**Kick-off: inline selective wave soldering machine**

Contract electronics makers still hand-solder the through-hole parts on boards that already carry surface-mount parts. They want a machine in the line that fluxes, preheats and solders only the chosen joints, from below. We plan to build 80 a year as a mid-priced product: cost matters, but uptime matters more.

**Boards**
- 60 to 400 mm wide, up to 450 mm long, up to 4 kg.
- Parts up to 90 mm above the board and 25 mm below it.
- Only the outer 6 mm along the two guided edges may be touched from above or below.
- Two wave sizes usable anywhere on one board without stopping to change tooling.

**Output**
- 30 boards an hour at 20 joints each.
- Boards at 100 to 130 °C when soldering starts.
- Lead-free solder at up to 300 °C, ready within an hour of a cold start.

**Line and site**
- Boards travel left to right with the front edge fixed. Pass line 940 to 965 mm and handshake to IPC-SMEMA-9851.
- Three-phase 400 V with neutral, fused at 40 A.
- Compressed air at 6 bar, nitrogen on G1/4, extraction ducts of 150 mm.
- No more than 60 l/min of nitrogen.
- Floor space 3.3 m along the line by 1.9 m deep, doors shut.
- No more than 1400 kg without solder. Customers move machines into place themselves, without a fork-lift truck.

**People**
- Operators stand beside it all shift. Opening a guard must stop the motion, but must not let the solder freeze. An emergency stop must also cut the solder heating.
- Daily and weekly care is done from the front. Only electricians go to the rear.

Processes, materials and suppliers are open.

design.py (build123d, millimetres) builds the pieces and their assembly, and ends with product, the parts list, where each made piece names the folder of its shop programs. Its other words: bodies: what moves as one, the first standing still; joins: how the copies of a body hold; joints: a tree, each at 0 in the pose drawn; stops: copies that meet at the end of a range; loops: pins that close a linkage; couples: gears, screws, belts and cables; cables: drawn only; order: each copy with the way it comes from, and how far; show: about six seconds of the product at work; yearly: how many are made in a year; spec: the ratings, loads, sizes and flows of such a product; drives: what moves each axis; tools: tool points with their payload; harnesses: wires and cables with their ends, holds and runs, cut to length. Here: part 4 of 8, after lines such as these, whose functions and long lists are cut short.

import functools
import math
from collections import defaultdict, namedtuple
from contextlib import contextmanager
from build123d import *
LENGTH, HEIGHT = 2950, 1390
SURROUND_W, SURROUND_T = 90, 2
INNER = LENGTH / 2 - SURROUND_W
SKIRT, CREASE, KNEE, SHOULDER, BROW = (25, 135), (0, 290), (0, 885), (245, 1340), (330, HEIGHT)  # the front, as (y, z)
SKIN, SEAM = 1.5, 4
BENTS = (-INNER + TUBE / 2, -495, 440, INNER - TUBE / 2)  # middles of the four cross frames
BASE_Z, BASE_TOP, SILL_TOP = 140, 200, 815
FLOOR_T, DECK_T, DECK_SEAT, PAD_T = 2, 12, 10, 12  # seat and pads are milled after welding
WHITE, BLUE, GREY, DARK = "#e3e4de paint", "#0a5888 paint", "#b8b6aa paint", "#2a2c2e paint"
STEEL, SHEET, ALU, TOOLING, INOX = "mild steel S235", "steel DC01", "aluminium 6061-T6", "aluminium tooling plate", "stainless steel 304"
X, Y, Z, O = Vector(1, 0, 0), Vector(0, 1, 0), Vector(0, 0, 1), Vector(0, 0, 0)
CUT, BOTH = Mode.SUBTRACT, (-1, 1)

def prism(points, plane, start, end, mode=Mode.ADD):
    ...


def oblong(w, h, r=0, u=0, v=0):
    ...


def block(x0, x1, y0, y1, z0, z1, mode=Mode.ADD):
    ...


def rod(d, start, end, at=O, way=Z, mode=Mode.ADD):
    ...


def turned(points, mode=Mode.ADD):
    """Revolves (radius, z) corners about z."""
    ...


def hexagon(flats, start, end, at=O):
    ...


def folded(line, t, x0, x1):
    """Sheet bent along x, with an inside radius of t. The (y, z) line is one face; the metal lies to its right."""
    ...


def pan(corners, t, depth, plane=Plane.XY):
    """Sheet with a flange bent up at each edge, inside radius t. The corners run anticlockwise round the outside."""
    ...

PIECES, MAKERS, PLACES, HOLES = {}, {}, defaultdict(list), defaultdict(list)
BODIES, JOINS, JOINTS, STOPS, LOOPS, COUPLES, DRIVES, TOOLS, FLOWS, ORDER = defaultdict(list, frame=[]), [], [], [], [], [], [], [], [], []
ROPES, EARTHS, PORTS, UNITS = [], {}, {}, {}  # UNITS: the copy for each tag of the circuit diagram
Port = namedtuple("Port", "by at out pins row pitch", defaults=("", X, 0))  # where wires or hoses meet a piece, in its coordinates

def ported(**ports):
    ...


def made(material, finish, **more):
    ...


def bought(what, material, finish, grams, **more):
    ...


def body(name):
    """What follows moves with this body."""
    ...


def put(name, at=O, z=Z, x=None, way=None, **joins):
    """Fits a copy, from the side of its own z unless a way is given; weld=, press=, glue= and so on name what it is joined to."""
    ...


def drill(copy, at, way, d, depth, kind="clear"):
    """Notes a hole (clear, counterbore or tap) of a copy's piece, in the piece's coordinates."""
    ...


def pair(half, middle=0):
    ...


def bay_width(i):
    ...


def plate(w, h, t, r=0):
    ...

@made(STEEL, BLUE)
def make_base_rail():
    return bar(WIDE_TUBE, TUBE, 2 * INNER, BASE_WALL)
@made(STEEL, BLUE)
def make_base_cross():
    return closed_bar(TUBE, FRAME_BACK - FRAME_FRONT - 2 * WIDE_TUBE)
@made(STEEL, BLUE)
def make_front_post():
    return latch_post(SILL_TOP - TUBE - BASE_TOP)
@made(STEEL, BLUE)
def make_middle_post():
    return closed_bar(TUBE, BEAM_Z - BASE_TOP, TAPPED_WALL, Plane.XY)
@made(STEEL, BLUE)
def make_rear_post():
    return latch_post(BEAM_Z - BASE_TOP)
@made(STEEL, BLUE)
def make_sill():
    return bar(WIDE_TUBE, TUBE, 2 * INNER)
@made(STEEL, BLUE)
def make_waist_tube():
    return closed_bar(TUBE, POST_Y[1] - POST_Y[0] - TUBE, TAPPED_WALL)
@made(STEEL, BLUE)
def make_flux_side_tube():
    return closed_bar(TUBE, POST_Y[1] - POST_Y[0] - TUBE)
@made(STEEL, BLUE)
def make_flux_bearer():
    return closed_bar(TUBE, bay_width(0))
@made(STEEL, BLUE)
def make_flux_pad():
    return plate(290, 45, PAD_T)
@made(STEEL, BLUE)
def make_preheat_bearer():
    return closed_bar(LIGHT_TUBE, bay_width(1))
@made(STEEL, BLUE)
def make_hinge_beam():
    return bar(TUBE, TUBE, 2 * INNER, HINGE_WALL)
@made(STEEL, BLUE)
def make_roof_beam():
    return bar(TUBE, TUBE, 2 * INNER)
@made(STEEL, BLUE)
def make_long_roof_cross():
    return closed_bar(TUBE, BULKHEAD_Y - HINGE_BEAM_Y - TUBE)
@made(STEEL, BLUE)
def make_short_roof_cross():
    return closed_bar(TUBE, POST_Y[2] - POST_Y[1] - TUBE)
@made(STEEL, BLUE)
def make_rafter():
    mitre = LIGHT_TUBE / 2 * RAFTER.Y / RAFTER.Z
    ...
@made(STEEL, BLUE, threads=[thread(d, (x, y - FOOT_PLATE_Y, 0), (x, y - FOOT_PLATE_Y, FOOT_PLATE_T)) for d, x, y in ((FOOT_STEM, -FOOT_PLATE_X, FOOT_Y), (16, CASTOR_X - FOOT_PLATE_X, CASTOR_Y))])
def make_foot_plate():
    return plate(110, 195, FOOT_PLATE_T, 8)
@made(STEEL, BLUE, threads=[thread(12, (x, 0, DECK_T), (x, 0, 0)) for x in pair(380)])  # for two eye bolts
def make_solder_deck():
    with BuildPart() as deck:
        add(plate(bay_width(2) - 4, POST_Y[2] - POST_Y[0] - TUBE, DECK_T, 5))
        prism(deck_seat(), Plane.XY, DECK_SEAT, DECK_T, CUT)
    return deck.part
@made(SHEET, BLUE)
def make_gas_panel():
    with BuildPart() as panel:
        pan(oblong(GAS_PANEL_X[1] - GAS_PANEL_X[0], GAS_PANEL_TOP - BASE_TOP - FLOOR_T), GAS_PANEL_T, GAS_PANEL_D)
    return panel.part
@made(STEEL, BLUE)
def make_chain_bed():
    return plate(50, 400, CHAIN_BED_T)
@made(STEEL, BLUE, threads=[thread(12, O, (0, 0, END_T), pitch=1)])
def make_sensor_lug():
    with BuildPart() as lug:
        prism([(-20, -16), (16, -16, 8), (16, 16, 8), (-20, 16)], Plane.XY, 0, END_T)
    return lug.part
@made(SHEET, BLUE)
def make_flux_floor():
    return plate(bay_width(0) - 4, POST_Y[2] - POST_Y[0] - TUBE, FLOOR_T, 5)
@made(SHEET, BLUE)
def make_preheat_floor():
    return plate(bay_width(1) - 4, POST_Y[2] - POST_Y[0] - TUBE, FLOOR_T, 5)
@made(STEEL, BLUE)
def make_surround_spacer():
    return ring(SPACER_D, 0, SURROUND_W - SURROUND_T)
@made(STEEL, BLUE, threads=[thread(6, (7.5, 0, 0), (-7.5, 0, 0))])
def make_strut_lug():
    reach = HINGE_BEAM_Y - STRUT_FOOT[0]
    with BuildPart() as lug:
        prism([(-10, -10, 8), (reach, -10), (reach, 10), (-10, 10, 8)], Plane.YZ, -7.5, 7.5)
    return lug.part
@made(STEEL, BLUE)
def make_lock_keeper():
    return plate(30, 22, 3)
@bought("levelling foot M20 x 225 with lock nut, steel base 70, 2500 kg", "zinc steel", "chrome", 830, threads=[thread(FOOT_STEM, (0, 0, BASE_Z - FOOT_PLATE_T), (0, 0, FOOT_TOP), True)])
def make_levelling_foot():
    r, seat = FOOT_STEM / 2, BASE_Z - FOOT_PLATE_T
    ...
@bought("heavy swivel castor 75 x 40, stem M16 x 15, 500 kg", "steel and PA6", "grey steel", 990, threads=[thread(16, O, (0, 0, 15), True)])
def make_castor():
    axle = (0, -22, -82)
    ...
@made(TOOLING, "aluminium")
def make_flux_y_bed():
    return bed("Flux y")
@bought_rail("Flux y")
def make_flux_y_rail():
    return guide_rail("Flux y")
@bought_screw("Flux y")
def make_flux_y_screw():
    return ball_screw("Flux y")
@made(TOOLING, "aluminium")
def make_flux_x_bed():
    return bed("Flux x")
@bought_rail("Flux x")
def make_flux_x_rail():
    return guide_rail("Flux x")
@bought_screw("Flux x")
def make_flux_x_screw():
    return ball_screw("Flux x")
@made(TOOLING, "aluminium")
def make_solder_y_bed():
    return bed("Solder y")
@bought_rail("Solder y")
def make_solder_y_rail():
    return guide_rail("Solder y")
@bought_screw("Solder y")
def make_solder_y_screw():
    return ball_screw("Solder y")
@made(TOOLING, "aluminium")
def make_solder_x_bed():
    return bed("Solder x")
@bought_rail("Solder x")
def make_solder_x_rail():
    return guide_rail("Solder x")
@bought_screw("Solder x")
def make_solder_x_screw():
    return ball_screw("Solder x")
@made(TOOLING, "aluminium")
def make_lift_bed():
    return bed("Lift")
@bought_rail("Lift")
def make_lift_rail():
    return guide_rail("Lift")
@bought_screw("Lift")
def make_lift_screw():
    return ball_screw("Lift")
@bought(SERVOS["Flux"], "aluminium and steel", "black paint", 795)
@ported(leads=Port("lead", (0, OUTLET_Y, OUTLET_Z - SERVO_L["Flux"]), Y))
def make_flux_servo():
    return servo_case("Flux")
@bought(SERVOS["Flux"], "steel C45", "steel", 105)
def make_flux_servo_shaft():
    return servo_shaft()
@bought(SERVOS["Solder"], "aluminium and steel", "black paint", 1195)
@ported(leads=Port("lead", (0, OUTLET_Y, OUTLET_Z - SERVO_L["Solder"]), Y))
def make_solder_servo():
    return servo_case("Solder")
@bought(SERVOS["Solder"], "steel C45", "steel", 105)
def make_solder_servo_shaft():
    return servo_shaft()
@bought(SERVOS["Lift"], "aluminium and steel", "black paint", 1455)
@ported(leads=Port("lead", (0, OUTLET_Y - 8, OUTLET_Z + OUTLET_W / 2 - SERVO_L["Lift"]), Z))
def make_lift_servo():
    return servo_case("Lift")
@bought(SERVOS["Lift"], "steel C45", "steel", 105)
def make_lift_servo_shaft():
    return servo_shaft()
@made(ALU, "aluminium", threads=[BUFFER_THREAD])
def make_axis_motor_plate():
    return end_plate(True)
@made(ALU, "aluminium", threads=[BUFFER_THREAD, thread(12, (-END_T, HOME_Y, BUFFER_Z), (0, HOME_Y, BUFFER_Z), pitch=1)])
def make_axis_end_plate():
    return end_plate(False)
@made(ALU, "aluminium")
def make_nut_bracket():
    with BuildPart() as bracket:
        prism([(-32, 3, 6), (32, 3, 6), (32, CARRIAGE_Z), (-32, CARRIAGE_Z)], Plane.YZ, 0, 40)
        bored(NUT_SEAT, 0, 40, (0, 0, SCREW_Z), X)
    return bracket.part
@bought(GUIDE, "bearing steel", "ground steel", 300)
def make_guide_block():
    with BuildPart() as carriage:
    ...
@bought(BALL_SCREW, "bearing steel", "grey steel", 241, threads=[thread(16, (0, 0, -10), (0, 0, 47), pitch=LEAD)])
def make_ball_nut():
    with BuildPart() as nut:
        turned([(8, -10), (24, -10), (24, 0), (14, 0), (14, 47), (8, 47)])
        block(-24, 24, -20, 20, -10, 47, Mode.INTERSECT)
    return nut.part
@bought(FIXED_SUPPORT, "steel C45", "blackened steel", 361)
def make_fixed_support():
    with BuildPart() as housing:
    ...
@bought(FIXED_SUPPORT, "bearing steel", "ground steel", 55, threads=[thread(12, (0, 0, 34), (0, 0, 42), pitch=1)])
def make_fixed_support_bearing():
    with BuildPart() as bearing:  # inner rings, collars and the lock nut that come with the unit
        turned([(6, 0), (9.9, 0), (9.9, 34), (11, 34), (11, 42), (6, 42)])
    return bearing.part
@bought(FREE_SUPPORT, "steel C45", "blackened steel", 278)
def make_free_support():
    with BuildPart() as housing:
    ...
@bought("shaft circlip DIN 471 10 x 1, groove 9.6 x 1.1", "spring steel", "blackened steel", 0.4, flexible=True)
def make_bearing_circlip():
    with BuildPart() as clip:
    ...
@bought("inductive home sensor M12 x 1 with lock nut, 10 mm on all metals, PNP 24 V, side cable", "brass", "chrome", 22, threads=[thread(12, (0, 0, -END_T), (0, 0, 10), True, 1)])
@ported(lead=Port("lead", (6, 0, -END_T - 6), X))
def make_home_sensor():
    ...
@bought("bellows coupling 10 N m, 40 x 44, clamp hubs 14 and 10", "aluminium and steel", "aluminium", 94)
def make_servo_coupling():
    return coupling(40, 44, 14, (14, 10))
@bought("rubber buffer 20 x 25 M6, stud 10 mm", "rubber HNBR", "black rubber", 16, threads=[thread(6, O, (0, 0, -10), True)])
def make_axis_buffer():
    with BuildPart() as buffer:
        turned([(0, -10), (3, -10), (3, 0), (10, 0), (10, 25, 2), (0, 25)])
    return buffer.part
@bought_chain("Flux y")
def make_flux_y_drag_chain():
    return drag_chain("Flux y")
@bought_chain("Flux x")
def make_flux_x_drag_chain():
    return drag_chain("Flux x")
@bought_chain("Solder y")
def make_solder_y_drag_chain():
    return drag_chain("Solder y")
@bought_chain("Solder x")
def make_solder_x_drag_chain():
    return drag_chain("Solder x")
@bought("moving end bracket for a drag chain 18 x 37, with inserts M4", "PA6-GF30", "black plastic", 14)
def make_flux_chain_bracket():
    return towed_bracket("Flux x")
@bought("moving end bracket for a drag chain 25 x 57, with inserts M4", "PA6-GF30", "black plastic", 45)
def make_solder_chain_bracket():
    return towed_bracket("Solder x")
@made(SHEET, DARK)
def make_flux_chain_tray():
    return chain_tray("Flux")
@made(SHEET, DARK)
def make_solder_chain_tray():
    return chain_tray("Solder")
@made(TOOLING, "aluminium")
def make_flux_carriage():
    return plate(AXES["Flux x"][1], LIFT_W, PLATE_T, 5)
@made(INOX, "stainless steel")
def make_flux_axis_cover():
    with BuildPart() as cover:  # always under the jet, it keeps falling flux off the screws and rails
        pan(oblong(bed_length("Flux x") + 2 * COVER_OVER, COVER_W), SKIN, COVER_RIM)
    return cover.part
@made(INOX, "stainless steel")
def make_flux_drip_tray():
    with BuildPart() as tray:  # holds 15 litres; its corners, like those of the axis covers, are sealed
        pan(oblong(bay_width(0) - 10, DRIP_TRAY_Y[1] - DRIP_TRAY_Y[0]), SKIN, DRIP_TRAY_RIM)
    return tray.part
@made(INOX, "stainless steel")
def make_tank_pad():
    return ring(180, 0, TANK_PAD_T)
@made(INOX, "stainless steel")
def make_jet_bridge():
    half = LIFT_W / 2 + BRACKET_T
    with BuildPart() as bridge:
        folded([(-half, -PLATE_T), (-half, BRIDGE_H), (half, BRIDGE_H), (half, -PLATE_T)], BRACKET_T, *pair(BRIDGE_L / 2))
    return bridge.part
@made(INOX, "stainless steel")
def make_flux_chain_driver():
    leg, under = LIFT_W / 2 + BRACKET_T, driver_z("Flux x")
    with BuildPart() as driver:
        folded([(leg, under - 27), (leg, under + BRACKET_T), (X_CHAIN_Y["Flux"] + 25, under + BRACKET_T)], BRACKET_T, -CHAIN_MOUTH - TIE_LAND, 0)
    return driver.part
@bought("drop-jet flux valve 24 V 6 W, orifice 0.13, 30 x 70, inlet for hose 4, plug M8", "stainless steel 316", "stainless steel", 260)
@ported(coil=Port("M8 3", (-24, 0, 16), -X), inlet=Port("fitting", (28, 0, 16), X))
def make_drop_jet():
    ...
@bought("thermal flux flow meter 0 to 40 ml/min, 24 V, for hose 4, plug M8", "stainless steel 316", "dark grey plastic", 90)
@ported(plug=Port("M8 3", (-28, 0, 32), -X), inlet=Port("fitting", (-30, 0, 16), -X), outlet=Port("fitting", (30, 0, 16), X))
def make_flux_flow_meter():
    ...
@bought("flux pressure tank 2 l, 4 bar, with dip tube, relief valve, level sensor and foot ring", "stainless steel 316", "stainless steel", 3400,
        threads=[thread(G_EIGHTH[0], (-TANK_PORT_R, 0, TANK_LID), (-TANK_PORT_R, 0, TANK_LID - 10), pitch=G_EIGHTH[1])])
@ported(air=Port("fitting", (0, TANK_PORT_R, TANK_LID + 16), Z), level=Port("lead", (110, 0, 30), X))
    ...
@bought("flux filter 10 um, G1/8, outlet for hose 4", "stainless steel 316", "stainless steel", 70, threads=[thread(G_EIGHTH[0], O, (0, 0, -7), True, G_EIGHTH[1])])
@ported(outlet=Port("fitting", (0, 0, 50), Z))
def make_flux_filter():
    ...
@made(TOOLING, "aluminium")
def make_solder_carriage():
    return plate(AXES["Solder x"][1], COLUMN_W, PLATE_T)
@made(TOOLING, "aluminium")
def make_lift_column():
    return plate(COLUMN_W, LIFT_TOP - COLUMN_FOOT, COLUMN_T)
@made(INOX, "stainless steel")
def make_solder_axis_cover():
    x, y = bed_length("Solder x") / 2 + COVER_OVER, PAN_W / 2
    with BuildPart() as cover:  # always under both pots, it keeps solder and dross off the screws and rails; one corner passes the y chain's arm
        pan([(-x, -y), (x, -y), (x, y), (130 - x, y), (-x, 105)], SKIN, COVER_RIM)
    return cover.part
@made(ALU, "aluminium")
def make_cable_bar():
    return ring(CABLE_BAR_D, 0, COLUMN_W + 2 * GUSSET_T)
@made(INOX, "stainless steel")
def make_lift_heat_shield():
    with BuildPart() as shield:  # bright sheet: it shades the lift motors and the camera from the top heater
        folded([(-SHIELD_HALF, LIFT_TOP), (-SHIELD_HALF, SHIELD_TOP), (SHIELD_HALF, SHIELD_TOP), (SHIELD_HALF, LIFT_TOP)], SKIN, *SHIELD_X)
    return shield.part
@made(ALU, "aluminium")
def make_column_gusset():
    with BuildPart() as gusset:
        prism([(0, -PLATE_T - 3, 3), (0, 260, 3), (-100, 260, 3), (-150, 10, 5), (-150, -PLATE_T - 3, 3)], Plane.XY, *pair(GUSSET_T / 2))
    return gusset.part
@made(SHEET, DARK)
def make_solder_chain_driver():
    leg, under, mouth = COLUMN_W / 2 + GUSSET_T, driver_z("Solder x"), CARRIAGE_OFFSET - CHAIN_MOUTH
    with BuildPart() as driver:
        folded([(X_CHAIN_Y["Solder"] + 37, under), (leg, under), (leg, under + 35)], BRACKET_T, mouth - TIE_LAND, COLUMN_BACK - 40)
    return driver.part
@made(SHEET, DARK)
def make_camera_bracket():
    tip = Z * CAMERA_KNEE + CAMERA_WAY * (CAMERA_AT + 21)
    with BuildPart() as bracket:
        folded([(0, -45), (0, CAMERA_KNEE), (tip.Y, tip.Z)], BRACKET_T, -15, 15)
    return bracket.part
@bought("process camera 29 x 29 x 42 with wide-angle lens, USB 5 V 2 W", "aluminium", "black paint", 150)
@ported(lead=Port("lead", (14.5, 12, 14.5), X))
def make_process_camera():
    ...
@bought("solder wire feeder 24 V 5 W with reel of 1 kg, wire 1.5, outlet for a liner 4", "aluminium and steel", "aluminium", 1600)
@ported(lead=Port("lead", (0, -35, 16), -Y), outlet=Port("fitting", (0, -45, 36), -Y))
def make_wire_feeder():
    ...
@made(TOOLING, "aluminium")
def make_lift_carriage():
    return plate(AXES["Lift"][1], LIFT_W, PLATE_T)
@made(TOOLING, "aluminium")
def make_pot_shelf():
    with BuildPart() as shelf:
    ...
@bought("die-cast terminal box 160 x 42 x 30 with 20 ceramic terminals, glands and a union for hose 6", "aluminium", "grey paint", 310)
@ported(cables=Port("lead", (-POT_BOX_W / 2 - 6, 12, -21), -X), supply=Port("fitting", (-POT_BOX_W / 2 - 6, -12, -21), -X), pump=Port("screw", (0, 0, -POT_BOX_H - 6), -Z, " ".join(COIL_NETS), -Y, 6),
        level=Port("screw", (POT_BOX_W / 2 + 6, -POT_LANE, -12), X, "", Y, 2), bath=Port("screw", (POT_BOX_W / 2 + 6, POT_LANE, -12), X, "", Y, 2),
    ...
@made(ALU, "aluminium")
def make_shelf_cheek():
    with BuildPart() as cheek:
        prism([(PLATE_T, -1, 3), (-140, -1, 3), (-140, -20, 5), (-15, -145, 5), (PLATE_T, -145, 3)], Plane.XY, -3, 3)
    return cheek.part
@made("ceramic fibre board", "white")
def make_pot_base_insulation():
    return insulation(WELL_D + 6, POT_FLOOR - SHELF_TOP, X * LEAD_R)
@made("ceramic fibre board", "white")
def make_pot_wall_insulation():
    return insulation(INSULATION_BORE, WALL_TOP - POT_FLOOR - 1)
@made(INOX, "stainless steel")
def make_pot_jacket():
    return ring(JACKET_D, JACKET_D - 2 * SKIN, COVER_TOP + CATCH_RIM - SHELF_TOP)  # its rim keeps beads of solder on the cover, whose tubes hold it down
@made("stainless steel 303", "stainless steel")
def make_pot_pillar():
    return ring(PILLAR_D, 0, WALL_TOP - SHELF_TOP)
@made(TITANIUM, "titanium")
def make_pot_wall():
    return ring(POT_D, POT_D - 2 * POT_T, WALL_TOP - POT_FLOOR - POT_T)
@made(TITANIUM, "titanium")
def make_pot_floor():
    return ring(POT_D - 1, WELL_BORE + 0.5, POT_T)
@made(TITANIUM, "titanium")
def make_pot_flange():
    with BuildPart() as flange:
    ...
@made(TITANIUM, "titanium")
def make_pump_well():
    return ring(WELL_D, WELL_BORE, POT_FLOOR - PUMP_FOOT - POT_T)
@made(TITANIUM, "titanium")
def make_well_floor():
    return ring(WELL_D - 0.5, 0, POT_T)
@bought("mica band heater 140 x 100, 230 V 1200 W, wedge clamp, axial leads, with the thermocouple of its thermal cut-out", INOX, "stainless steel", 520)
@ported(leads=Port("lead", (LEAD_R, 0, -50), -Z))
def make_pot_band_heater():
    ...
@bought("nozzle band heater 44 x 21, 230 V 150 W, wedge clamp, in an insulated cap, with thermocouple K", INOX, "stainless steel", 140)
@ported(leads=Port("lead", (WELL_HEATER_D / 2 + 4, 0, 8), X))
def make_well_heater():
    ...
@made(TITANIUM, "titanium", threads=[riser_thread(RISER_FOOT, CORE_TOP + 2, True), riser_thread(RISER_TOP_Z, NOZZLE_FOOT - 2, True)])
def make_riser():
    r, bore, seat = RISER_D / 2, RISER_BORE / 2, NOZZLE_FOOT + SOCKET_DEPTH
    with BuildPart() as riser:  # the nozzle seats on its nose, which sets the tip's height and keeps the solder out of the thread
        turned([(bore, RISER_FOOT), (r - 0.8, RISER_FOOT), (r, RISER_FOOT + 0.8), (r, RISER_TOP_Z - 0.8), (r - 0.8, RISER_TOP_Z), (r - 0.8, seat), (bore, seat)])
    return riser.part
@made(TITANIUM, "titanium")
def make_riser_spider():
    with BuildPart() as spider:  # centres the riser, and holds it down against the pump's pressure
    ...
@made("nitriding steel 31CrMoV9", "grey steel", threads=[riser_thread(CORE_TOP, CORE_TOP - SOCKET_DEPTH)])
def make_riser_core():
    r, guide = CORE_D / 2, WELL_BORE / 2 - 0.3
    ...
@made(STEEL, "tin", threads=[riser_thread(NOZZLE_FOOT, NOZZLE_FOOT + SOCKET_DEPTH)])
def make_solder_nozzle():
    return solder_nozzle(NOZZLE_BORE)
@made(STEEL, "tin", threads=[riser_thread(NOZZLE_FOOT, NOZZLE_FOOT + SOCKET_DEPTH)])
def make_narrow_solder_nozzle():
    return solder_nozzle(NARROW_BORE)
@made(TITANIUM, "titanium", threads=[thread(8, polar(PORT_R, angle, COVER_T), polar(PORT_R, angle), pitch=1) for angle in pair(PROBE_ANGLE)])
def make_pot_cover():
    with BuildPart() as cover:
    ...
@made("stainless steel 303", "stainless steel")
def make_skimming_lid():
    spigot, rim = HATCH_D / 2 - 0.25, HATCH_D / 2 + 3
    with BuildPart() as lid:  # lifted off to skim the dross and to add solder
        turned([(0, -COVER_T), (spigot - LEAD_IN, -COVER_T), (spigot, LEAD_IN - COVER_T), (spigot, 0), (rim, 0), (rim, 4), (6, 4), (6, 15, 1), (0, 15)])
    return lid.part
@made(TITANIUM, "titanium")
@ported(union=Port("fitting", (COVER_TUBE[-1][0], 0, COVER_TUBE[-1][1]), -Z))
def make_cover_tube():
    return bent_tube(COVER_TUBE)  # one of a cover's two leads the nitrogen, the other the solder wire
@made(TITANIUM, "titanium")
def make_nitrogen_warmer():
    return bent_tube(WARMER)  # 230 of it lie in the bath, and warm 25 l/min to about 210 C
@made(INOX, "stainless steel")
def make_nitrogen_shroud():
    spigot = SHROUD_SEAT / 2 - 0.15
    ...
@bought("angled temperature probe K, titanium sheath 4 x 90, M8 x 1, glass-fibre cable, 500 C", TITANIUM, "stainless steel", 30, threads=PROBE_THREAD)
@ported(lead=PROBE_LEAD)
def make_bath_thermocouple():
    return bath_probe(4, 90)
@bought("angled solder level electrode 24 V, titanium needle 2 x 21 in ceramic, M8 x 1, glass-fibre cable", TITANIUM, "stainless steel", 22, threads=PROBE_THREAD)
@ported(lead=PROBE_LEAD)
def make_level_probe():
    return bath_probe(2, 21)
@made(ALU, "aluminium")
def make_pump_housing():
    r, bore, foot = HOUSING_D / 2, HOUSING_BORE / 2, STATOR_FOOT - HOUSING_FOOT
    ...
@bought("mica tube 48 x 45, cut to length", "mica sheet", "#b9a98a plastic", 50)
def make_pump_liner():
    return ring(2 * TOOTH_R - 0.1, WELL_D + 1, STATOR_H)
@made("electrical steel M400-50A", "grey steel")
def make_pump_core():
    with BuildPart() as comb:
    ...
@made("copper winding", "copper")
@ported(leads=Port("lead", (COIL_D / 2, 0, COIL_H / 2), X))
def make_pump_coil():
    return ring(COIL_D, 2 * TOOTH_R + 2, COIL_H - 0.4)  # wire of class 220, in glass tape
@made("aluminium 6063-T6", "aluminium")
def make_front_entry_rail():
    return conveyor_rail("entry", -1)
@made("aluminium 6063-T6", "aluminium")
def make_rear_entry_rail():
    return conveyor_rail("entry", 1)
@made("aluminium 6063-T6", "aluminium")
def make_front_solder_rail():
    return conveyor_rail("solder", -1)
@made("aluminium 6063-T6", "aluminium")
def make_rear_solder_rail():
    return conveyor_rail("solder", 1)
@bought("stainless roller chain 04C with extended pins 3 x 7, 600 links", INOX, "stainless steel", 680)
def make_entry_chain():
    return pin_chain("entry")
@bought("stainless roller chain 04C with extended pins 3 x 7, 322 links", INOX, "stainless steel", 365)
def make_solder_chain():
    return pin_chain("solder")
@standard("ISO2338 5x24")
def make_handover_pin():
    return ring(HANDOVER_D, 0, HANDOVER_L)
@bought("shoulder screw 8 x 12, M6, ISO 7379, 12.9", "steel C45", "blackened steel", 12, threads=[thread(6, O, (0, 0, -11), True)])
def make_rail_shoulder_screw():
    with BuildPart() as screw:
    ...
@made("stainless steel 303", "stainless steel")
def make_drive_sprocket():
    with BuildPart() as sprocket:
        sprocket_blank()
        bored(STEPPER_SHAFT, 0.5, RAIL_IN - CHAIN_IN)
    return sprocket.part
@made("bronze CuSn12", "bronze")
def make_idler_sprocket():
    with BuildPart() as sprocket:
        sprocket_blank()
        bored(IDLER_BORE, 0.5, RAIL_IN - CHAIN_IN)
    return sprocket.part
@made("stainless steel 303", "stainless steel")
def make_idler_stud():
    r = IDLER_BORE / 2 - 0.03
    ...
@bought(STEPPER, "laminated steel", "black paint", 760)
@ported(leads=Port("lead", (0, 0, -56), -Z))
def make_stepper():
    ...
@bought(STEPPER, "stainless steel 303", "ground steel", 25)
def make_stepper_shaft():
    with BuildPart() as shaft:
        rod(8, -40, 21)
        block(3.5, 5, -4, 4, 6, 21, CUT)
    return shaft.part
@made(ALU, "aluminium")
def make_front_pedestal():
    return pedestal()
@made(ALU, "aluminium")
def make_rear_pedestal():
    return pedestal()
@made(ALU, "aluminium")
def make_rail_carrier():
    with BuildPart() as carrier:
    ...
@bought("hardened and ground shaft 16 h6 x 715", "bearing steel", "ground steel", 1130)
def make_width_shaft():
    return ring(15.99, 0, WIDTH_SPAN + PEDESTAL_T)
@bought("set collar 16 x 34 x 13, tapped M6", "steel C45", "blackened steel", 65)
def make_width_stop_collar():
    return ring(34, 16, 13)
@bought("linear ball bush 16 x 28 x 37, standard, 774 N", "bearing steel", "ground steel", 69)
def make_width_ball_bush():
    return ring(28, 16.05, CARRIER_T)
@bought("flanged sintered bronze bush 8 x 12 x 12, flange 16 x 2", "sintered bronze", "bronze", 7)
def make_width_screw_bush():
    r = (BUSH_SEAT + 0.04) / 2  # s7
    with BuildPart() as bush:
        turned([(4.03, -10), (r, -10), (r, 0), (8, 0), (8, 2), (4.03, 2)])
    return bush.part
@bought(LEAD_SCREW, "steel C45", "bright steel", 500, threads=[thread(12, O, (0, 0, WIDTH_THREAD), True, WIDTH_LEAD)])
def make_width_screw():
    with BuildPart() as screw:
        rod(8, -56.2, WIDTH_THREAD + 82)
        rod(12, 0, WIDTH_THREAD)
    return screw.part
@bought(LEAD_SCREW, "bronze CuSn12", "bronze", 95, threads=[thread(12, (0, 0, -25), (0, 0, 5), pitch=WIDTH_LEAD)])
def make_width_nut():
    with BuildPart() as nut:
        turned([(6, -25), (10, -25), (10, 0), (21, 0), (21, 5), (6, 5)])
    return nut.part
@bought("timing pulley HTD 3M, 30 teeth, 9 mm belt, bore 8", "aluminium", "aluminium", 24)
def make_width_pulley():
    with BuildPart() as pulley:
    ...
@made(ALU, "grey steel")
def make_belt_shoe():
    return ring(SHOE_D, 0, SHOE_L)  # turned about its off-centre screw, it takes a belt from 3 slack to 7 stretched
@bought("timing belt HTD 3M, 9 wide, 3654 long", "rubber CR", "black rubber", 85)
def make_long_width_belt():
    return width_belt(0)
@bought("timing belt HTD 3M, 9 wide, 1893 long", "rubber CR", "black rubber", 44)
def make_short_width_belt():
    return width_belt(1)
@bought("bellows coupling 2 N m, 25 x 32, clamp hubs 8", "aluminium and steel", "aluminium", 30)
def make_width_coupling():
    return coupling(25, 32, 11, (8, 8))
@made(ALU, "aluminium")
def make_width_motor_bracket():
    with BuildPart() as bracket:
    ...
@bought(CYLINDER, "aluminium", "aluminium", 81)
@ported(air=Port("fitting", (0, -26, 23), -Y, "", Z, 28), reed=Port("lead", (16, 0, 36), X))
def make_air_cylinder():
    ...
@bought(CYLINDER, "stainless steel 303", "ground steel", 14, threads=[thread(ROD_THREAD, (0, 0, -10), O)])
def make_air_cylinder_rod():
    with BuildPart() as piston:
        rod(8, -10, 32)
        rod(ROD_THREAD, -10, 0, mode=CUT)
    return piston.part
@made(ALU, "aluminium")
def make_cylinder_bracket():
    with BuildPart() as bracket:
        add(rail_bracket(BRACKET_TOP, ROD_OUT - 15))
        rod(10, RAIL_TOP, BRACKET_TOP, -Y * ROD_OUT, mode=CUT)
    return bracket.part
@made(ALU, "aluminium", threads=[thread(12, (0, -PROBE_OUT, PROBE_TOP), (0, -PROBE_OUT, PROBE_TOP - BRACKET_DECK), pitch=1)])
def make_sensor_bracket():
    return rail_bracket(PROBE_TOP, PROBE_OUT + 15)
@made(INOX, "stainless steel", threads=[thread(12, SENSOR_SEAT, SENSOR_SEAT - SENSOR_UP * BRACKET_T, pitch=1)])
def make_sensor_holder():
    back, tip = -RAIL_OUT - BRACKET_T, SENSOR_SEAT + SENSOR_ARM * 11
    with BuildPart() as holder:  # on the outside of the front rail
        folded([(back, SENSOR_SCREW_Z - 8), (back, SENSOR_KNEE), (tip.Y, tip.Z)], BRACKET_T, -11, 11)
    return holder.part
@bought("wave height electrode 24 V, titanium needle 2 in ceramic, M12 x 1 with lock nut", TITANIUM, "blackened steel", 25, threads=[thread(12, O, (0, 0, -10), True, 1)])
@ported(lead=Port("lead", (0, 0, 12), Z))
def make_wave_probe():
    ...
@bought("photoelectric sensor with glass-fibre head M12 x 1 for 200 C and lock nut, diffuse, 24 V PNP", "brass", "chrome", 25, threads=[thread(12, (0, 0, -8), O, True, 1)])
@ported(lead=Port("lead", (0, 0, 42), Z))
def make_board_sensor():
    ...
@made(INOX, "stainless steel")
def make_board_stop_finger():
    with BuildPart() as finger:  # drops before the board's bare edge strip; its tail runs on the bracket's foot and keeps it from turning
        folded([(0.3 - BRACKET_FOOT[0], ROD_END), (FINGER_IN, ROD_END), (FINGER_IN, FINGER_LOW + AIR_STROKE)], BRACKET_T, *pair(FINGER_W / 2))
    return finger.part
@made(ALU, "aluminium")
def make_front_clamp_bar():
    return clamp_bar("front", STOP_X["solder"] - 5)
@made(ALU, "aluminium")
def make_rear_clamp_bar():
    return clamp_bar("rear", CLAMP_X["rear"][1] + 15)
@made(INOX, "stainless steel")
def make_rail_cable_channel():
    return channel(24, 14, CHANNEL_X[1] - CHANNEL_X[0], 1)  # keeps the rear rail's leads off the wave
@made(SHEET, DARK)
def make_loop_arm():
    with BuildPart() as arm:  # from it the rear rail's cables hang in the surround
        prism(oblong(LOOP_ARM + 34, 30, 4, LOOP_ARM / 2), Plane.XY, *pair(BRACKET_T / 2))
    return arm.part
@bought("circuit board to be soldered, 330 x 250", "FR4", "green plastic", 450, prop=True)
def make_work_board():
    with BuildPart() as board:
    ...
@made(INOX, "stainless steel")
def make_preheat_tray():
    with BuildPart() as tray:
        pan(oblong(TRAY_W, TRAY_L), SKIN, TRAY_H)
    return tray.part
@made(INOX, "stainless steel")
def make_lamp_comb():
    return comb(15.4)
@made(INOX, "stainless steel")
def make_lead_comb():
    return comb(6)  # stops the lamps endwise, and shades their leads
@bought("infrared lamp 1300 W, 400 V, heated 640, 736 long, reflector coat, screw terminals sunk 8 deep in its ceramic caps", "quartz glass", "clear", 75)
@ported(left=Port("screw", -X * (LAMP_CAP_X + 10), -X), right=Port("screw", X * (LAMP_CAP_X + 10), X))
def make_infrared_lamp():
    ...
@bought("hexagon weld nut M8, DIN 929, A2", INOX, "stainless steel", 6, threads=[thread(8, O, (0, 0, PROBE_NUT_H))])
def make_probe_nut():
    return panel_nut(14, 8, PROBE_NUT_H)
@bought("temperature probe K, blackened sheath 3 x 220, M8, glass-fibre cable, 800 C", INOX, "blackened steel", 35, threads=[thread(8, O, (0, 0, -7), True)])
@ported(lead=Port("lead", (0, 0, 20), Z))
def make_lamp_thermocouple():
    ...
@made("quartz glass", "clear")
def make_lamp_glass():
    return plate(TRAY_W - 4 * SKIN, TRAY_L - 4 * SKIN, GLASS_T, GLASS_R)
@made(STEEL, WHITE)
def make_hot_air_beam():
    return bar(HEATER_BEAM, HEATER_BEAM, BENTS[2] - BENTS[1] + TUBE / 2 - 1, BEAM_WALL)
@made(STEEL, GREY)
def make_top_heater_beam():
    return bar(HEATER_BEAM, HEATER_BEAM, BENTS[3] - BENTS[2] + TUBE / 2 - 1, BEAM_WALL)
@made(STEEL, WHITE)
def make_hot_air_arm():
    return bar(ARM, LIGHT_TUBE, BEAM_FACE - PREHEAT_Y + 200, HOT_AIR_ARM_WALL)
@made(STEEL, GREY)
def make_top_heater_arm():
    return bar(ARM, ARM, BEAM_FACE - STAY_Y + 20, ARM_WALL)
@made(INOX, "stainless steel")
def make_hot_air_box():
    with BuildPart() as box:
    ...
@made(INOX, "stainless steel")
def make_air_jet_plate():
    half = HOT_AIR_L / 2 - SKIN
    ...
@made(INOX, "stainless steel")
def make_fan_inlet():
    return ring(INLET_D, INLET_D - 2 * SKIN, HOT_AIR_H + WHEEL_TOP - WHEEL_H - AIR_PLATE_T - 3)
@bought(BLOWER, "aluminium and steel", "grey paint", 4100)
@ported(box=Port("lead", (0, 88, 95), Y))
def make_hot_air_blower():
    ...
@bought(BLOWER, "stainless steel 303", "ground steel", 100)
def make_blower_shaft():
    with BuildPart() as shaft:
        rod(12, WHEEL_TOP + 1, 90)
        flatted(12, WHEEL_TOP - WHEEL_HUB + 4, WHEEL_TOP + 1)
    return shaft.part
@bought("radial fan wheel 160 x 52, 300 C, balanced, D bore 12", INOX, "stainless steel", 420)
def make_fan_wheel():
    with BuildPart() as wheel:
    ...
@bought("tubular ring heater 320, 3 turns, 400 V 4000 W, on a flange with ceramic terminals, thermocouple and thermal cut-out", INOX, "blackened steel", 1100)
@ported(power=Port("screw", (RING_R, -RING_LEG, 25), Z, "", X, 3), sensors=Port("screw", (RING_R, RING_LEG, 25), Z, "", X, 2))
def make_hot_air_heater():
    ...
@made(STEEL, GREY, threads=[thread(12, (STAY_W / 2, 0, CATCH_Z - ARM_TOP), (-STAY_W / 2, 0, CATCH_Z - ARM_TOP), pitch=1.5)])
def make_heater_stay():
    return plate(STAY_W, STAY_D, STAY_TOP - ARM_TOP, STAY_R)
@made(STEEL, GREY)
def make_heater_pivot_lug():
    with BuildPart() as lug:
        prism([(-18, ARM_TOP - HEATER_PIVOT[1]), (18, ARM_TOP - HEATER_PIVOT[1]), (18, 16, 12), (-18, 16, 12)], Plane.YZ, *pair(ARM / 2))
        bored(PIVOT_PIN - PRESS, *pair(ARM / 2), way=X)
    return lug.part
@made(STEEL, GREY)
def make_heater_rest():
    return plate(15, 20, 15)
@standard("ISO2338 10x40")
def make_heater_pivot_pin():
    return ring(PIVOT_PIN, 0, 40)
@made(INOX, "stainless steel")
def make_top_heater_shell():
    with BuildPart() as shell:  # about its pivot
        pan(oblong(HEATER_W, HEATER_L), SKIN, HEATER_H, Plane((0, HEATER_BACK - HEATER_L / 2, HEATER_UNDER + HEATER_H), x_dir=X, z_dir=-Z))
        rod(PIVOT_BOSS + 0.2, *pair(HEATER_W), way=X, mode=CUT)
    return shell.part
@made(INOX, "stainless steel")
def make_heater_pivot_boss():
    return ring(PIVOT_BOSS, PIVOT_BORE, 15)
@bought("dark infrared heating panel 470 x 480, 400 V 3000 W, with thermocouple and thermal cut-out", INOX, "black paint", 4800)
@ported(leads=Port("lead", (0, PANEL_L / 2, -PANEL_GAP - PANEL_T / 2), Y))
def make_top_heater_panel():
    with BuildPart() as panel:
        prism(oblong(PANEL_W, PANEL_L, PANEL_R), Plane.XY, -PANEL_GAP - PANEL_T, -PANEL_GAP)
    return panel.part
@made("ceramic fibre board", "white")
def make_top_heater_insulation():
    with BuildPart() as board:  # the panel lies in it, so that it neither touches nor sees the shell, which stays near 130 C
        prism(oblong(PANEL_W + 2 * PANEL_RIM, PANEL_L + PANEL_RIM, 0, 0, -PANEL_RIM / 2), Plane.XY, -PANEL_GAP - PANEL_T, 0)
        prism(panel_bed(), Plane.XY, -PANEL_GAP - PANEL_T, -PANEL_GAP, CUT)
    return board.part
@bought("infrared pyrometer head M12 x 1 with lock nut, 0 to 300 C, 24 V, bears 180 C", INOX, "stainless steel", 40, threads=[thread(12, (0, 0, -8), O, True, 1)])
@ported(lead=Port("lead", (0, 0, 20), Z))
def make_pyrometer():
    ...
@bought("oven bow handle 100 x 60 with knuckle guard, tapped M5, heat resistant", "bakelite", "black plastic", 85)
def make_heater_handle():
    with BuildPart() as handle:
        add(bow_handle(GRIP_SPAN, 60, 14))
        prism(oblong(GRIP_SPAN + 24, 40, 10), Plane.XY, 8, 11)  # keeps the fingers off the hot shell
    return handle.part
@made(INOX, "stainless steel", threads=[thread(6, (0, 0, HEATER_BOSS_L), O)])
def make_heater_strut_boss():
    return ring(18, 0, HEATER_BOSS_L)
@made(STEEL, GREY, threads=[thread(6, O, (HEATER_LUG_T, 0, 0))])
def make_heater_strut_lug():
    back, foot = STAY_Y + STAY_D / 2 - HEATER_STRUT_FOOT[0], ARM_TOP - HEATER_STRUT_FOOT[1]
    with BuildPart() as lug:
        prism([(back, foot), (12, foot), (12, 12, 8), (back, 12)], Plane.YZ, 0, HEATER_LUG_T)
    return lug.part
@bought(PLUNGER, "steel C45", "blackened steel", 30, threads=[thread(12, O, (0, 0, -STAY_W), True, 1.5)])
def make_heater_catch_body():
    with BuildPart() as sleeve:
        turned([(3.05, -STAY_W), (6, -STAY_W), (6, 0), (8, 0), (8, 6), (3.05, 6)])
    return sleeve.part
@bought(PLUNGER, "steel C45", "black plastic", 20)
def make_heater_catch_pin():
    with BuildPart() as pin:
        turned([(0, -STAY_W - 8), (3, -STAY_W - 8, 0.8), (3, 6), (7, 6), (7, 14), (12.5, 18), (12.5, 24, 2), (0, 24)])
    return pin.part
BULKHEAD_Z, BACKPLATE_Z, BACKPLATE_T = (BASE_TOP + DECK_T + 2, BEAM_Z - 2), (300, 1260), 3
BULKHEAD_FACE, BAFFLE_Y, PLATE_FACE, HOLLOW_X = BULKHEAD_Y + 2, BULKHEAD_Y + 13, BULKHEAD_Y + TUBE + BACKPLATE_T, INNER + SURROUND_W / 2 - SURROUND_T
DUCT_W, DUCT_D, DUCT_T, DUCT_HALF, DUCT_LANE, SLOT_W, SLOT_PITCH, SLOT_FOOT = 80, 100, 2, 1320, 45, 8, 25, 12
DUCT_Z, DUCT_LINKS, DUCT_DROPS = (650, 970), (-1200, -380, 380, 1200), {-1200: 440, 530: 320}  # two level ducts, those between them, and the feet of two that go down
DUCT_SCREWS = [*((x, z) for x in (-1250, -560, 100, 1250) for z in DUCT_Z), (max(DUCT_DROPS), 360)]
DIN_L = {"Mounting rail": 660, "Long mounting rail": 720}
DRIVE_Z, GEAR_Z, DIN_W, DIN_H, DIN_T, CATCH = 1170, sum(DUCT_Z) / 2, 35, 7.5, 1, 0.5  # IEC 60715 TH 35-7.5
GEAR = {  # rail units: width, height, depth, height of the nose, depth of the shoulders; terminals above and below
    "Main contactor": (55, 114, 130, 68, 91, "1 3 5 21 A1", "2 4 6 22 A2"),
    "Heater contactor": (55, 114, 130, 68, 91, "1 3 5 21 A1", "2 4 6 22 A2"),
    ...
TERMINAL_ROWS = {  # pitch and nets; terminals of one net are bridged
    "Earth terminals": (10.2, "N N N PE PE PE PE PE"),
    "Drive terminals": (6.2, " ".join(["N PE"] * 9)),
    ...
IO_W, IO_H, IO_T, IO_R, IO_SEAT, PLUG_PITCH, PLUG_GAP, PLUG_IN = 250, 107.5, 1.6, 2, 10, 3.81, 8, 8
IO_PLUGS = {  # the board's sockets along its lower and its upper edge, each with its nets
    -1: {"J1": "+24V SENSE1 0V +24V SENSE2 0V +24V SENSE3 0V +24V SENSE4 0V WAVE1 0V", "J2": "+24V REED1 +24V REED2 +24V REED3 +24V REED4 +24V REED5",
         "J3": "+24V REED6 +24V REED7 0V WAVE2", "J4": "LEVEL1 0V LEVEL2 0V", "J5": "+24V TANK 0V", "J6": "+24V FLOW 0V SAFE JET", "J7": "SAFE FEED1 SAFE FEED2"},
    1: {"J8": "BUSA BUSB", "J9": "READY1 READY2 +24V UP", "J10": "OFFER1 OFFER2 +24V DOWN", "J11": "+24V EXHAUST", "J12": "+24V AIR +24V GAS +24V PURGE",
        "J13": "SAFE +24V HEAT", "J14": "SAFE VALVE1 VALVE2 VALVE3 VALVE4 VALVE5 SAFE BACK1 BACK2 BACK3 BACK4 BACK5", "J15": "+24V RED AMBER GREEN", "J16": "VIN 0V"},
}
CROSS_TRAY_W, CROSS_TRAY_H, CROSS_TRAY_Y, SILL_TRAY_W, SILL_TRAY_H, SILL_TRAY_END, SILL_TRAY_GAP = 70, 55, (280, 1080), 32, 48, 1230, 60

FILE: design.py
ISOLATOR_HANDLE = "isolator handle 64 x 64, red on yellow, lockable, for one hole 22"
CPC_D, CPC_FLANGE, CPC_T, CPC_HOLES = 23.8, 36.5, 2.4, 28.6  # the handshake sockets, shell size 17


def pin_places(port):
    count = len(port.pins.split())
    return [Vector(port.at) + port.row * port.pitch * (k - (count - 1) / 2) for k in range(count)]


def bulkhead(i):
    drop = BULKHEAD_Z[0] - BASE_TOP - (DECK_T if i == 2 else FLOOR_T) - 0.5
    with BuildPart() as wall:  # its foot is sealed to the floor with silicone
        pan(oblong(bay_width(i), BULKHEAD_Z[1] - BULKHEAD_Z[0] + drop, 0, 0, -drop / 2), SKIN, 40)
    return wall.part


def backplate(i):
    return plate(BENTS[i + 1] - BENTS[i] - SEAM, BACKPLATE_Z[1] - BACKPLATE_Z[0], BACKPLATE_T, 5)


@made(SHEET, DARK)
def make_flux_bulkhead():
    return bulkhead(0)


@made("galvanised steel DX51D", "zinc steel")
def make_flux_mounting_plate():
    return backplate(0)


@made(SHEET, DARK)
def make_preheat_bulkhead():
    return bulkhead(1)


@made("galvanised steel DX51D", "zinc steel")
def make_preheat_mounting_plate():
    return backplate(1)


@made(SHEET, DARK)
def make_solder_bulkhead():
    return bulkhead(2)


@made("galvanised steel DX51D", "zinc steel")
def make_solder_mounting_plate():
    return backplate(2)


@made(SHEET, BLUE)
def make_surround_baffle():
    return plate(2 * (HOLLOW_X - INNER), HEIGHT - SKIRT[1] - 2 * SURROUND_T - 2, SURROUND_T, 3)  # keeps the fumes out of the electrical room


def channel(w, h, length, t=SKIN):
    with BuildPart() as piece:
        folded([(w / 2, h), (w / 2, 0), (-w / 2, 0), (-w / 2, h)], t, 0, length)
    return piece.part


@made(SHEET, BLUE)
def make_cross_cable_tray():
    return channel(CROSS_TRAY_W, CROSS_TRAY_H, CROSS_TRAY_Y[1] - CROSS_TRAY_Y[0])


def sill_tray(side):
    with BuildPart() as piece:  # the sill is its other wall
        folded([(SILL_TRAY_W, SILL_TRAY_H), (SILL_TRAY_W, -SKIN), (-20, -SKIN)], SKIN, 0, SILL_TRAY_END - SILL_TRAY_GAP - side * DUCT_LINKS[1])
    return piece.part


@made(SHEET, BLUE)
def make_left_cable_tray():
    return sill_tray(-1)


@made(SHEET, BLUE)
def make_right_cable_tray():
    return sill_tray(1)


@functools.cache
def make_grommet(bore, hole, t):
    r, face = hole / 2, t / 2
    with BuildPart() as grommet:  # its small lip is pushed through the hole
        turned([(bore / 2, face + 2.2, 1), (r + 3, face + 2.2, 1), (r + 3, face), (r, face), (r, -face), (r + 0.8, -face), (r - 0.5, -face - 2.2), (bore / 2, -face - 2.2)])
    return grommet.part

def fit_grommet(copy, at, along, t, bore, hole):
    piece = f"Grommet {bore}x{hole}x{round(10 * t)}"
    PIECES[piece] = {"bought": f"slit silicone grommet, hole {hole}, bore {bore}, for sheet {t}", "material": "silicone rubber", "finish": "black rubber", "grams": round(hole / 7, 1)}
    MAKERS[piece] = functools.partial(make_grommet, bore, hole, t)
    drill(copy, at - along * t / 2, along, hole, t)
    with body(next(name for name, members in BODIES.items() if copy in members)):
        return put(piece, at, along, way=along * 20, snap=copy)


@bought("earthing stud M6 for welding, with nut and washers", "zinc steel", "copper", 12)
@ported(ring=Port("ring M6", (0, 0, 8), X, "", Z))
def make_earth_stud():
    with BuildPart() as stud:
        turned([(0, 0), (7, 0), (7, 8), (3, 8), (3, 18, 0.6), (0, 18)])
        hexagon(10, 9.5, 14.5)
    return stud.part


def duct_net(grow, start, end, mode=Mode.ADD):
    half = DUCT_W / 2 + grow
    for z in DUCT_Z:
        block(*pair(DUCT_HALF), start, end, *pair(half, z), mode)
    for x, low, high in [(x, *DUCT_Z) for x in DUCT_LINKS] + [(x, foot, DUCT_Z[0]) for x, foot in DUCT_DROPS.items()]:
        block(*pair(half, x), start, end, low, high, mode)


DUCT_GAPS = defaultdict(list)  # in each wall, where its fingers are broken out for a bundle


def duct_slots(level, side):
    """The openings of one wall of a level duct, as spans of x."""
    mouths = DUCT_LINKS if (level < GEAR_Z) == (side > 0) else DUCT_DROPS if side < 0 else ()
    slots = [pair(SLOT_W / 2, x) for x in range(SLOT_PITCH - DUCT_HALF, DUCT_HALF, SLOT_PITCH) if all(abs(x - mouth) > DUCT_W / 2 + SLOT_W for mouth in mouths)]
    spans = []
    for start, end in sorted(slots + DUCT_GAPS[level, side]):
        if spans and start < spans[-1][1] + SLOT_W:
            spans[-1][1] = max(end, spans[-1][1])
        else:
            spans.append([start, end])
    return spans


@bought("slotted wiring duct 80 x 100, 6.6 m, cut and butted", "PVC", "grey plastic", 3900)
def make_wiring_duct():
    with BuildPart() as duct:
        duct_net(0, 0, DUCT_D)
        duct_net(CATCH, DUCT_D - DUCT_T, DUCT_D)
        duct_net(-DUCT_T, DUCT_T, DUCT_D, CUT)
        add([Solid.make_box(end - start, DUCT_D, 2 * DUCT_T, Plane((start, SLOT_FOOT, level + side * DUCT_W / 2 - DUCT_T)))
             for level in DUCT_Z for side in BOTH for start, end in duct_slots(level, side)], mode=CUT)
        with BuildSketch(Plane.XZ), Locations(*DUCT_SCREWS):
            SlotOverall(14, 6.5)  # DIN 43659
        extrude(amount=-DUCT_T, mode=CUT)
    return duct.part


@bought("snap-on cover 80 for slotted trunking, 6.6 m, cut and butted", "PVC", "grey plastic", 1700)
def make_trunking_cover():
    with BuildPart() as cover:
        duct_net(DUCT_T, DUCT_D - 3 * DUCT_T, DUCT_D + DUCT_T)
        duct_net(0, 0, DUCT_D, CUT)
        duct_net(CATCH, DUCT_D - DUCT_T, DUCT_D, CUT)
    return cover.part


def mounting_rail(name):
    with BuildPart() as rail:
        half = [(DIN_W / 2, DIN_H), (12.5, DIN_H), (12.5, DIN_T)]
        folded([(-y, z) for y, z in half] + half[::-1], DIN_T, *pair(DIN_L[name] / 2))
    return rail.part


@bought("mounting rail TH 35 x 7.5, cut to 660", "zinc steel", "zinc steel", 220)
def make_mounting_rail():
    return mounting_rail("Mounting rail")


@bought("mounting rail TH 35 x 7.5, cut to 720", "zinc steel", "zinc steel", 240)
def make_long_mounting_rail():
    return mounting_rail("Long mounting rail")


def rail_case(w, side):
    """A case of this width whose foot snaps on the rail. side: its upper half, as (y, z) corners from the rail outward."""
    groove = DIN_W / 2 + 0.1
    half = [(groove, 0), (groove, -DIN_T - 0.1), (DIN_W / 2 - CATCH, -DIN_T - 0.1), (groove + 1, -5.5), (side[0][0], -5.5), *side]
    prism(half + [(-y, *rest) for y, *rest in half[::-1]], Plane.YZ, *pair(w / 2))


def sockets(name, screws_at=0):
    """The mouths of a unit's terminals and sockets, and the wells of their screws in the face at z = screws_at."""
    for port in PORTS[name].values():
        d = min(0.7 * port.pitch, 8)
        if port.pins:
            add([Solid.make_cylinder(d / 2, 6, Plane(at, z_dir=-port.out)) for at in pin_places(port)], mode=CUT)
        if screws_at:
            add([Solid.make_cylinder(d / 2, 4, Plane((at.X, at.Y - port.out.Y * 7, screws_at - 4))) for at in pin_places(port)], mode=CUT)


def both_sides(w, h, depth, above, below):
    return {name: Port("ferrule", (0, side * h / 2, depth), Y * side, pins, X, w / len(pins.split())) for name, side, pins in (("top", 1, above), ("bottom", -1, below))}


PORTS.update({name: both_sides(w, h, 32, *pins) for name, (w, h, _, _, _, *pins) in GEAR.items()})
PORTS.update({name: both_sides(pitch * len(nets.split()), 48, 22, nets, nets) for name, (pitch, nets) in TERMINAL_ROWS.items()})


def gear(name):
    w, h, d, nose, shoulder = GEAR[name][:5]
    with BuildPart() as unit:
        rail_case(w, [(h / 2, shoulder, 2), (nose / 2, shoulder), (nose / 2, d, 1)])
        sockets(name, shoulder)
        if "breaker" in name:
            prism([(-8, d), (10, d), (10, d + 9, 1), (4, d + 9, 1)], Plane.YZ, *pair(w / 2 - 4))  # the toggle
        else:
            prism(oblong(w - 14, nose / 2, 1), Plane.XY, d - 1, d, CUT)  # display or flag
    return unit.part


def terminal_row(name):
    pitch, count = TERMINAL_ROWS[name][0], len(TERMINAL_ROWS[name][1].split())
    with BuildPart() as row:
        rail_case(pitch * count + 19, [(22, 30, 2)])  # end clamps
        rail_case(pitch * count, [(24, 36, 2), (9, 36), (9, 42)])
        with Locations(Z * 42), GridLocations(pitch, 0, count - 1, 1):
            Box(0.5, 50, 13, mode=CUT)
        sockets(name, 36)
    return row.part


@bought("safety contactor 3-pole 65 A with mirror contact, coil 24 V DC 7 W with suppressor", "PA6", "light grey plastic", 570)
def make_main_contactor():
    return gear("Main contactor")


@bought("contactor 3-pole 65 A with mirror contact, coil 24 V DC 7 W with suppressor", "PA6", "light grey plastic", 556)
def make_heater_contactor():
    return gear("Heater contactor")


@bought("contactor 2-pole 25 A 400 V, coil 24 V DC 3 W with suppressor", "PA6", "light grey plastic", 180)
def make_pot_contactor():
    return gear("Pot contactor")


@bought("contactor 4-pole 25 A with mirror contact, coil 24 V DC 5 W with suppressor", "PA6", "light grey plastic", 300)
def make_drive_contactor():
    return gear("Drive contactor")


@bought("circuit breaker 3-pole C20 400 V", "PA6", "white plastic", 204)
def make_lamp_breaker():
    return gear("Lamp breaker")


@bought("circuit breaker 3-pole C10 400 V", "PA6", "white plastic", 204)
def make_triple_breaker():
    return gear("Triple breaker")


@bought("circuit breaker 1-pole C10, 230 V AC, 60 V DC", "PA6", "white plastic", 68)
def make_single_breaker():
    return gear("Single breaker")


@bought("circuit breaker 1-pole C4, 60 V DC", "PA6", "white plastic", 68)
def make_control_breaker():
    return gear("Control breaker")


@bought("rail power supply 24 V 20 A 480 W", "aluminium", "aluminium", 1039)
def make_power_supply():
    return gear("Power supply")


@bought("solid-state relay 3-phase 400 V 25 A with heat sink, for rail 35, control 24 V", "aluminium and plastics", "black plastic", 850)
def make_triple_solid_state_relay():
    return gear("Triple solid state relay")


@bought("solid-state relay 230 V, two channels of 15 A, with heat sink, for rail 35, control 24 V", "aluminium and plastics", "black plastic", 380)
def make_twin_solid_state_relay():
    return gear("Twin solid state relay")


@bought("temperature controller 24 V, seven loops: six for type K, one for 4 to 20 mA, RS-485", "PC", "dark grey plastic", 310)
def make_temperature_controller():
    return gear("Temperature controller")


@bought("safety temperature limiter 24 V, three inputs type K, two latching thermal cut-outs 3 A", "PC", "dark grey plastic", 220)
def make_temperature_limiter():
    return gear("Temperature limiter")


@bought("safety relay 24 V, configurable: eight two-channel inputs, two for gated light curtains, two lit reset inputs, four outputs 6 A", "PA6", "yellow plastic", 600)
def make_safety_relay():
    return gear("Safety relay")


@bought("8 rail terminals 10 mm2 for N and PE, with bridges and end clamps", "PA6", "green plastic", 215)
def make_earth_terminals():
    return terminal_row("Earth terminals")


@bought("18 rail terminals 4 mm2, with bridges and end clamps", "PA6", "grey plastic", 185)
def make_outlet_terminals():
    return terminal_row("Outlet terminals")


@bought("18 rail terminals 4 mm2 for N and PE, with bridges and end clamps", "PA6", "green plastic", 230)
def make_drive_terminals():
    return terminal_row("Drive terminals")


@bought("23 rail terminals 4 mm2, with bridges and end clamps", "PA6", "grey plastic", 230)
def make_heater_terminals():
    return terminal_row("Heater terminals")


@bought("17 rail terminals 4 mm2, with bridges and end clamps", "PA6", "grey plastic", 175)
def make_lamp_terminals():
    return terminal_row("Lamp terminals")


def drive_ports(h, bus, **strips):
    """Strips of terminals in the underside, each (x, pins), and two bus sockets on top."""
    ports = {name: Port("ferrule", (x, -h / 2, DUCT_LANE), -Y, pins, Z, 5) for name, (x, pins) in strips.items()}
    return ported(**ports, **{name: Port("RJ45", (0, h / 2, z), Y) for name, z in (("bus in", 25), ("bus out", 60)) if bus})


def drive_face(name, w, h, d):
    prism(oblong(w - 12, 16, 1, 0, h / 2 - 20), Plane.XY, d - 1, d, CUT)  # display
    with Locations((0, -h / 6, d)), GridLocations(0, 7, 1, 8):
        Box(w - 12, 3, 6, mode=CUT)
    sockets(name)


def rail_drive(name, w, h, d):
    with BuildPart() as unit:
        rail_case(w, [(h / 2, d, 3)])
        drive_face(name, w, h, d)
    return unit.part


def wall_unit(name, w, h, d):
    """A cased unit with a mounting ear above and below."""
    with BuildPart() as unit:
        block(*pair(w / 2), *pair(h / 2 + 12), 0, 3)
        prism(oblong(w, h, 2), Plane.XY, 3, d)
        drive_face(name, w, h, d)
    return unit.part


SERVO_DRIVE_H, STEPPER_DRIVER_H, INVERTER_H, COMPUTER_H = 144, 118, 143, 190


@bought("servo drive 0.4 kW, 230 V, 2.8 A, EtherCAT, for rail 35, 40 x 144 x 170", "aluminium and plastics", "dark grey plastic", 1000)
@drive_ports(SERVO_DRIVE_H, True, supply=(11, "L N PE +24V 0V"), motor=(-9, "U V W PE B+ B- 5V GND D+ D- C+ C- S+ HOME S-"))
def make_servo_drive():
    return rail_drive("Servo drive", 40, SERVO_DRIVE_H, 170)

@bought("frequency inverter 0.37 kW, 230 V, 2.4 A, RS-485, for rail 35, 72 x 143 x 122", "aluminium and plastics", "dark grey plastic", 900)
@drive_ports(INVERTER_H, False, supply=(24, "L N PE"), motor=(0, "U V W PE"), serial=(-24, "A B"))
def make_pump_inverter():
    return rail_drive("Pump inverter", 72, INVERTER_H, 122)


@bought("closed-loop stepper driver 24 V 4 A, EtherCAT, for rail 35, 34 x 118 x 90", "aluminium and plastics", "black plastic", 280)
@drive_ports(STEPPER_DRIVER_H, True, supply=(10, "V+ 0V OUT"), motor=(-8, "A+ A- B+ B- 5V GND EA+ EA- EB+ EB- S+ HOME S-"))
def make_stepper_driver():
    return rail_drive("Stepper driver", 34, STEPPER_DRIVER_H, 90)


COMPUTER_SOCKETS = {"mains": "C13", "bus": "RJ45", "serial": "D-sub 9", "video 1": "HDMI", "video 2": "HDMI", "usb 1": "USB-A", "usb 2": "USB-A"}


@bought("industrial computer with EtherCAT motion card, 230 V 250 W, wall mount, 330 x 214 x 180", "steel DC01", "grey paint", 6500)
@ported(**{name: Port(plug, (135 - 30 * k, COMPUTER_H / 2, DUCT_LANE), Y, "", Z) for k, (name, plug) in enumerate(COMPUTER_SOCKETS.items())})
def make_computer():
    return wall_unit("Computer", 330, COMPUTER_H, 180)


def io_plugs(side):
    """The sockets of one edge, side by side."""
    widths = [PLUG_PITCH * len(nets.split()) + PLUG_GAP for nets in IO_PLUGS[side].values()]
    return {ref: Port("board", (sum(widths[:k]) + (widths[k] - sum(widths)) / 2, side * (IO_H / 2 - PLUG_IN), 20), Z, nets, X, PLUG_PITCH) for k, (ref, nets) in enumerate(IO_PLUGS[side].items())}


@made("FR4", "green plastic")
@ported(**io_plugs(-1), **io_plugs(1))
def make_interface_board():
    return plate(IO_W, IO_H, IO_T, IO_R)


@bought("snap-in board carrier 107.5 x 250 for rail 35", "PA6", "green plastic", 190)
def make_board_carrier():
    half, top = IO_H / 2 + 0.1, IO_SEAT + IO_T + 0.1
    with BuildPart() as carrier:
        rail_case(IO_W + 4, [(half + 2, top + 2)])
        prism(oblong(IO_W + 0.2, 2 * half), Plane.XY, IO_SEAT, top, CUT)
        prism([(CATCH - half, top), (half - CATCH, top), (half, top + 2), (-half, top + 2)], Plane.YZ, *pair(IO_W / 2 + 0.1), CUT)
        prism(oblong(IO_W - 4, IO_H - 4), Plane.XY, 3, IO_SEAT, CUT)
    return carrier.part


def gauge(at):
    rod(40, 0, 22, at)
    rod(35, 20, 22, at, mode=CUT)


def fittings(name):
    for port in PORTS[name].values():
        for at in pin_places(port) or [port.at]:
            rod(9 if port.pins else 13, -12, 0, at, port.out)
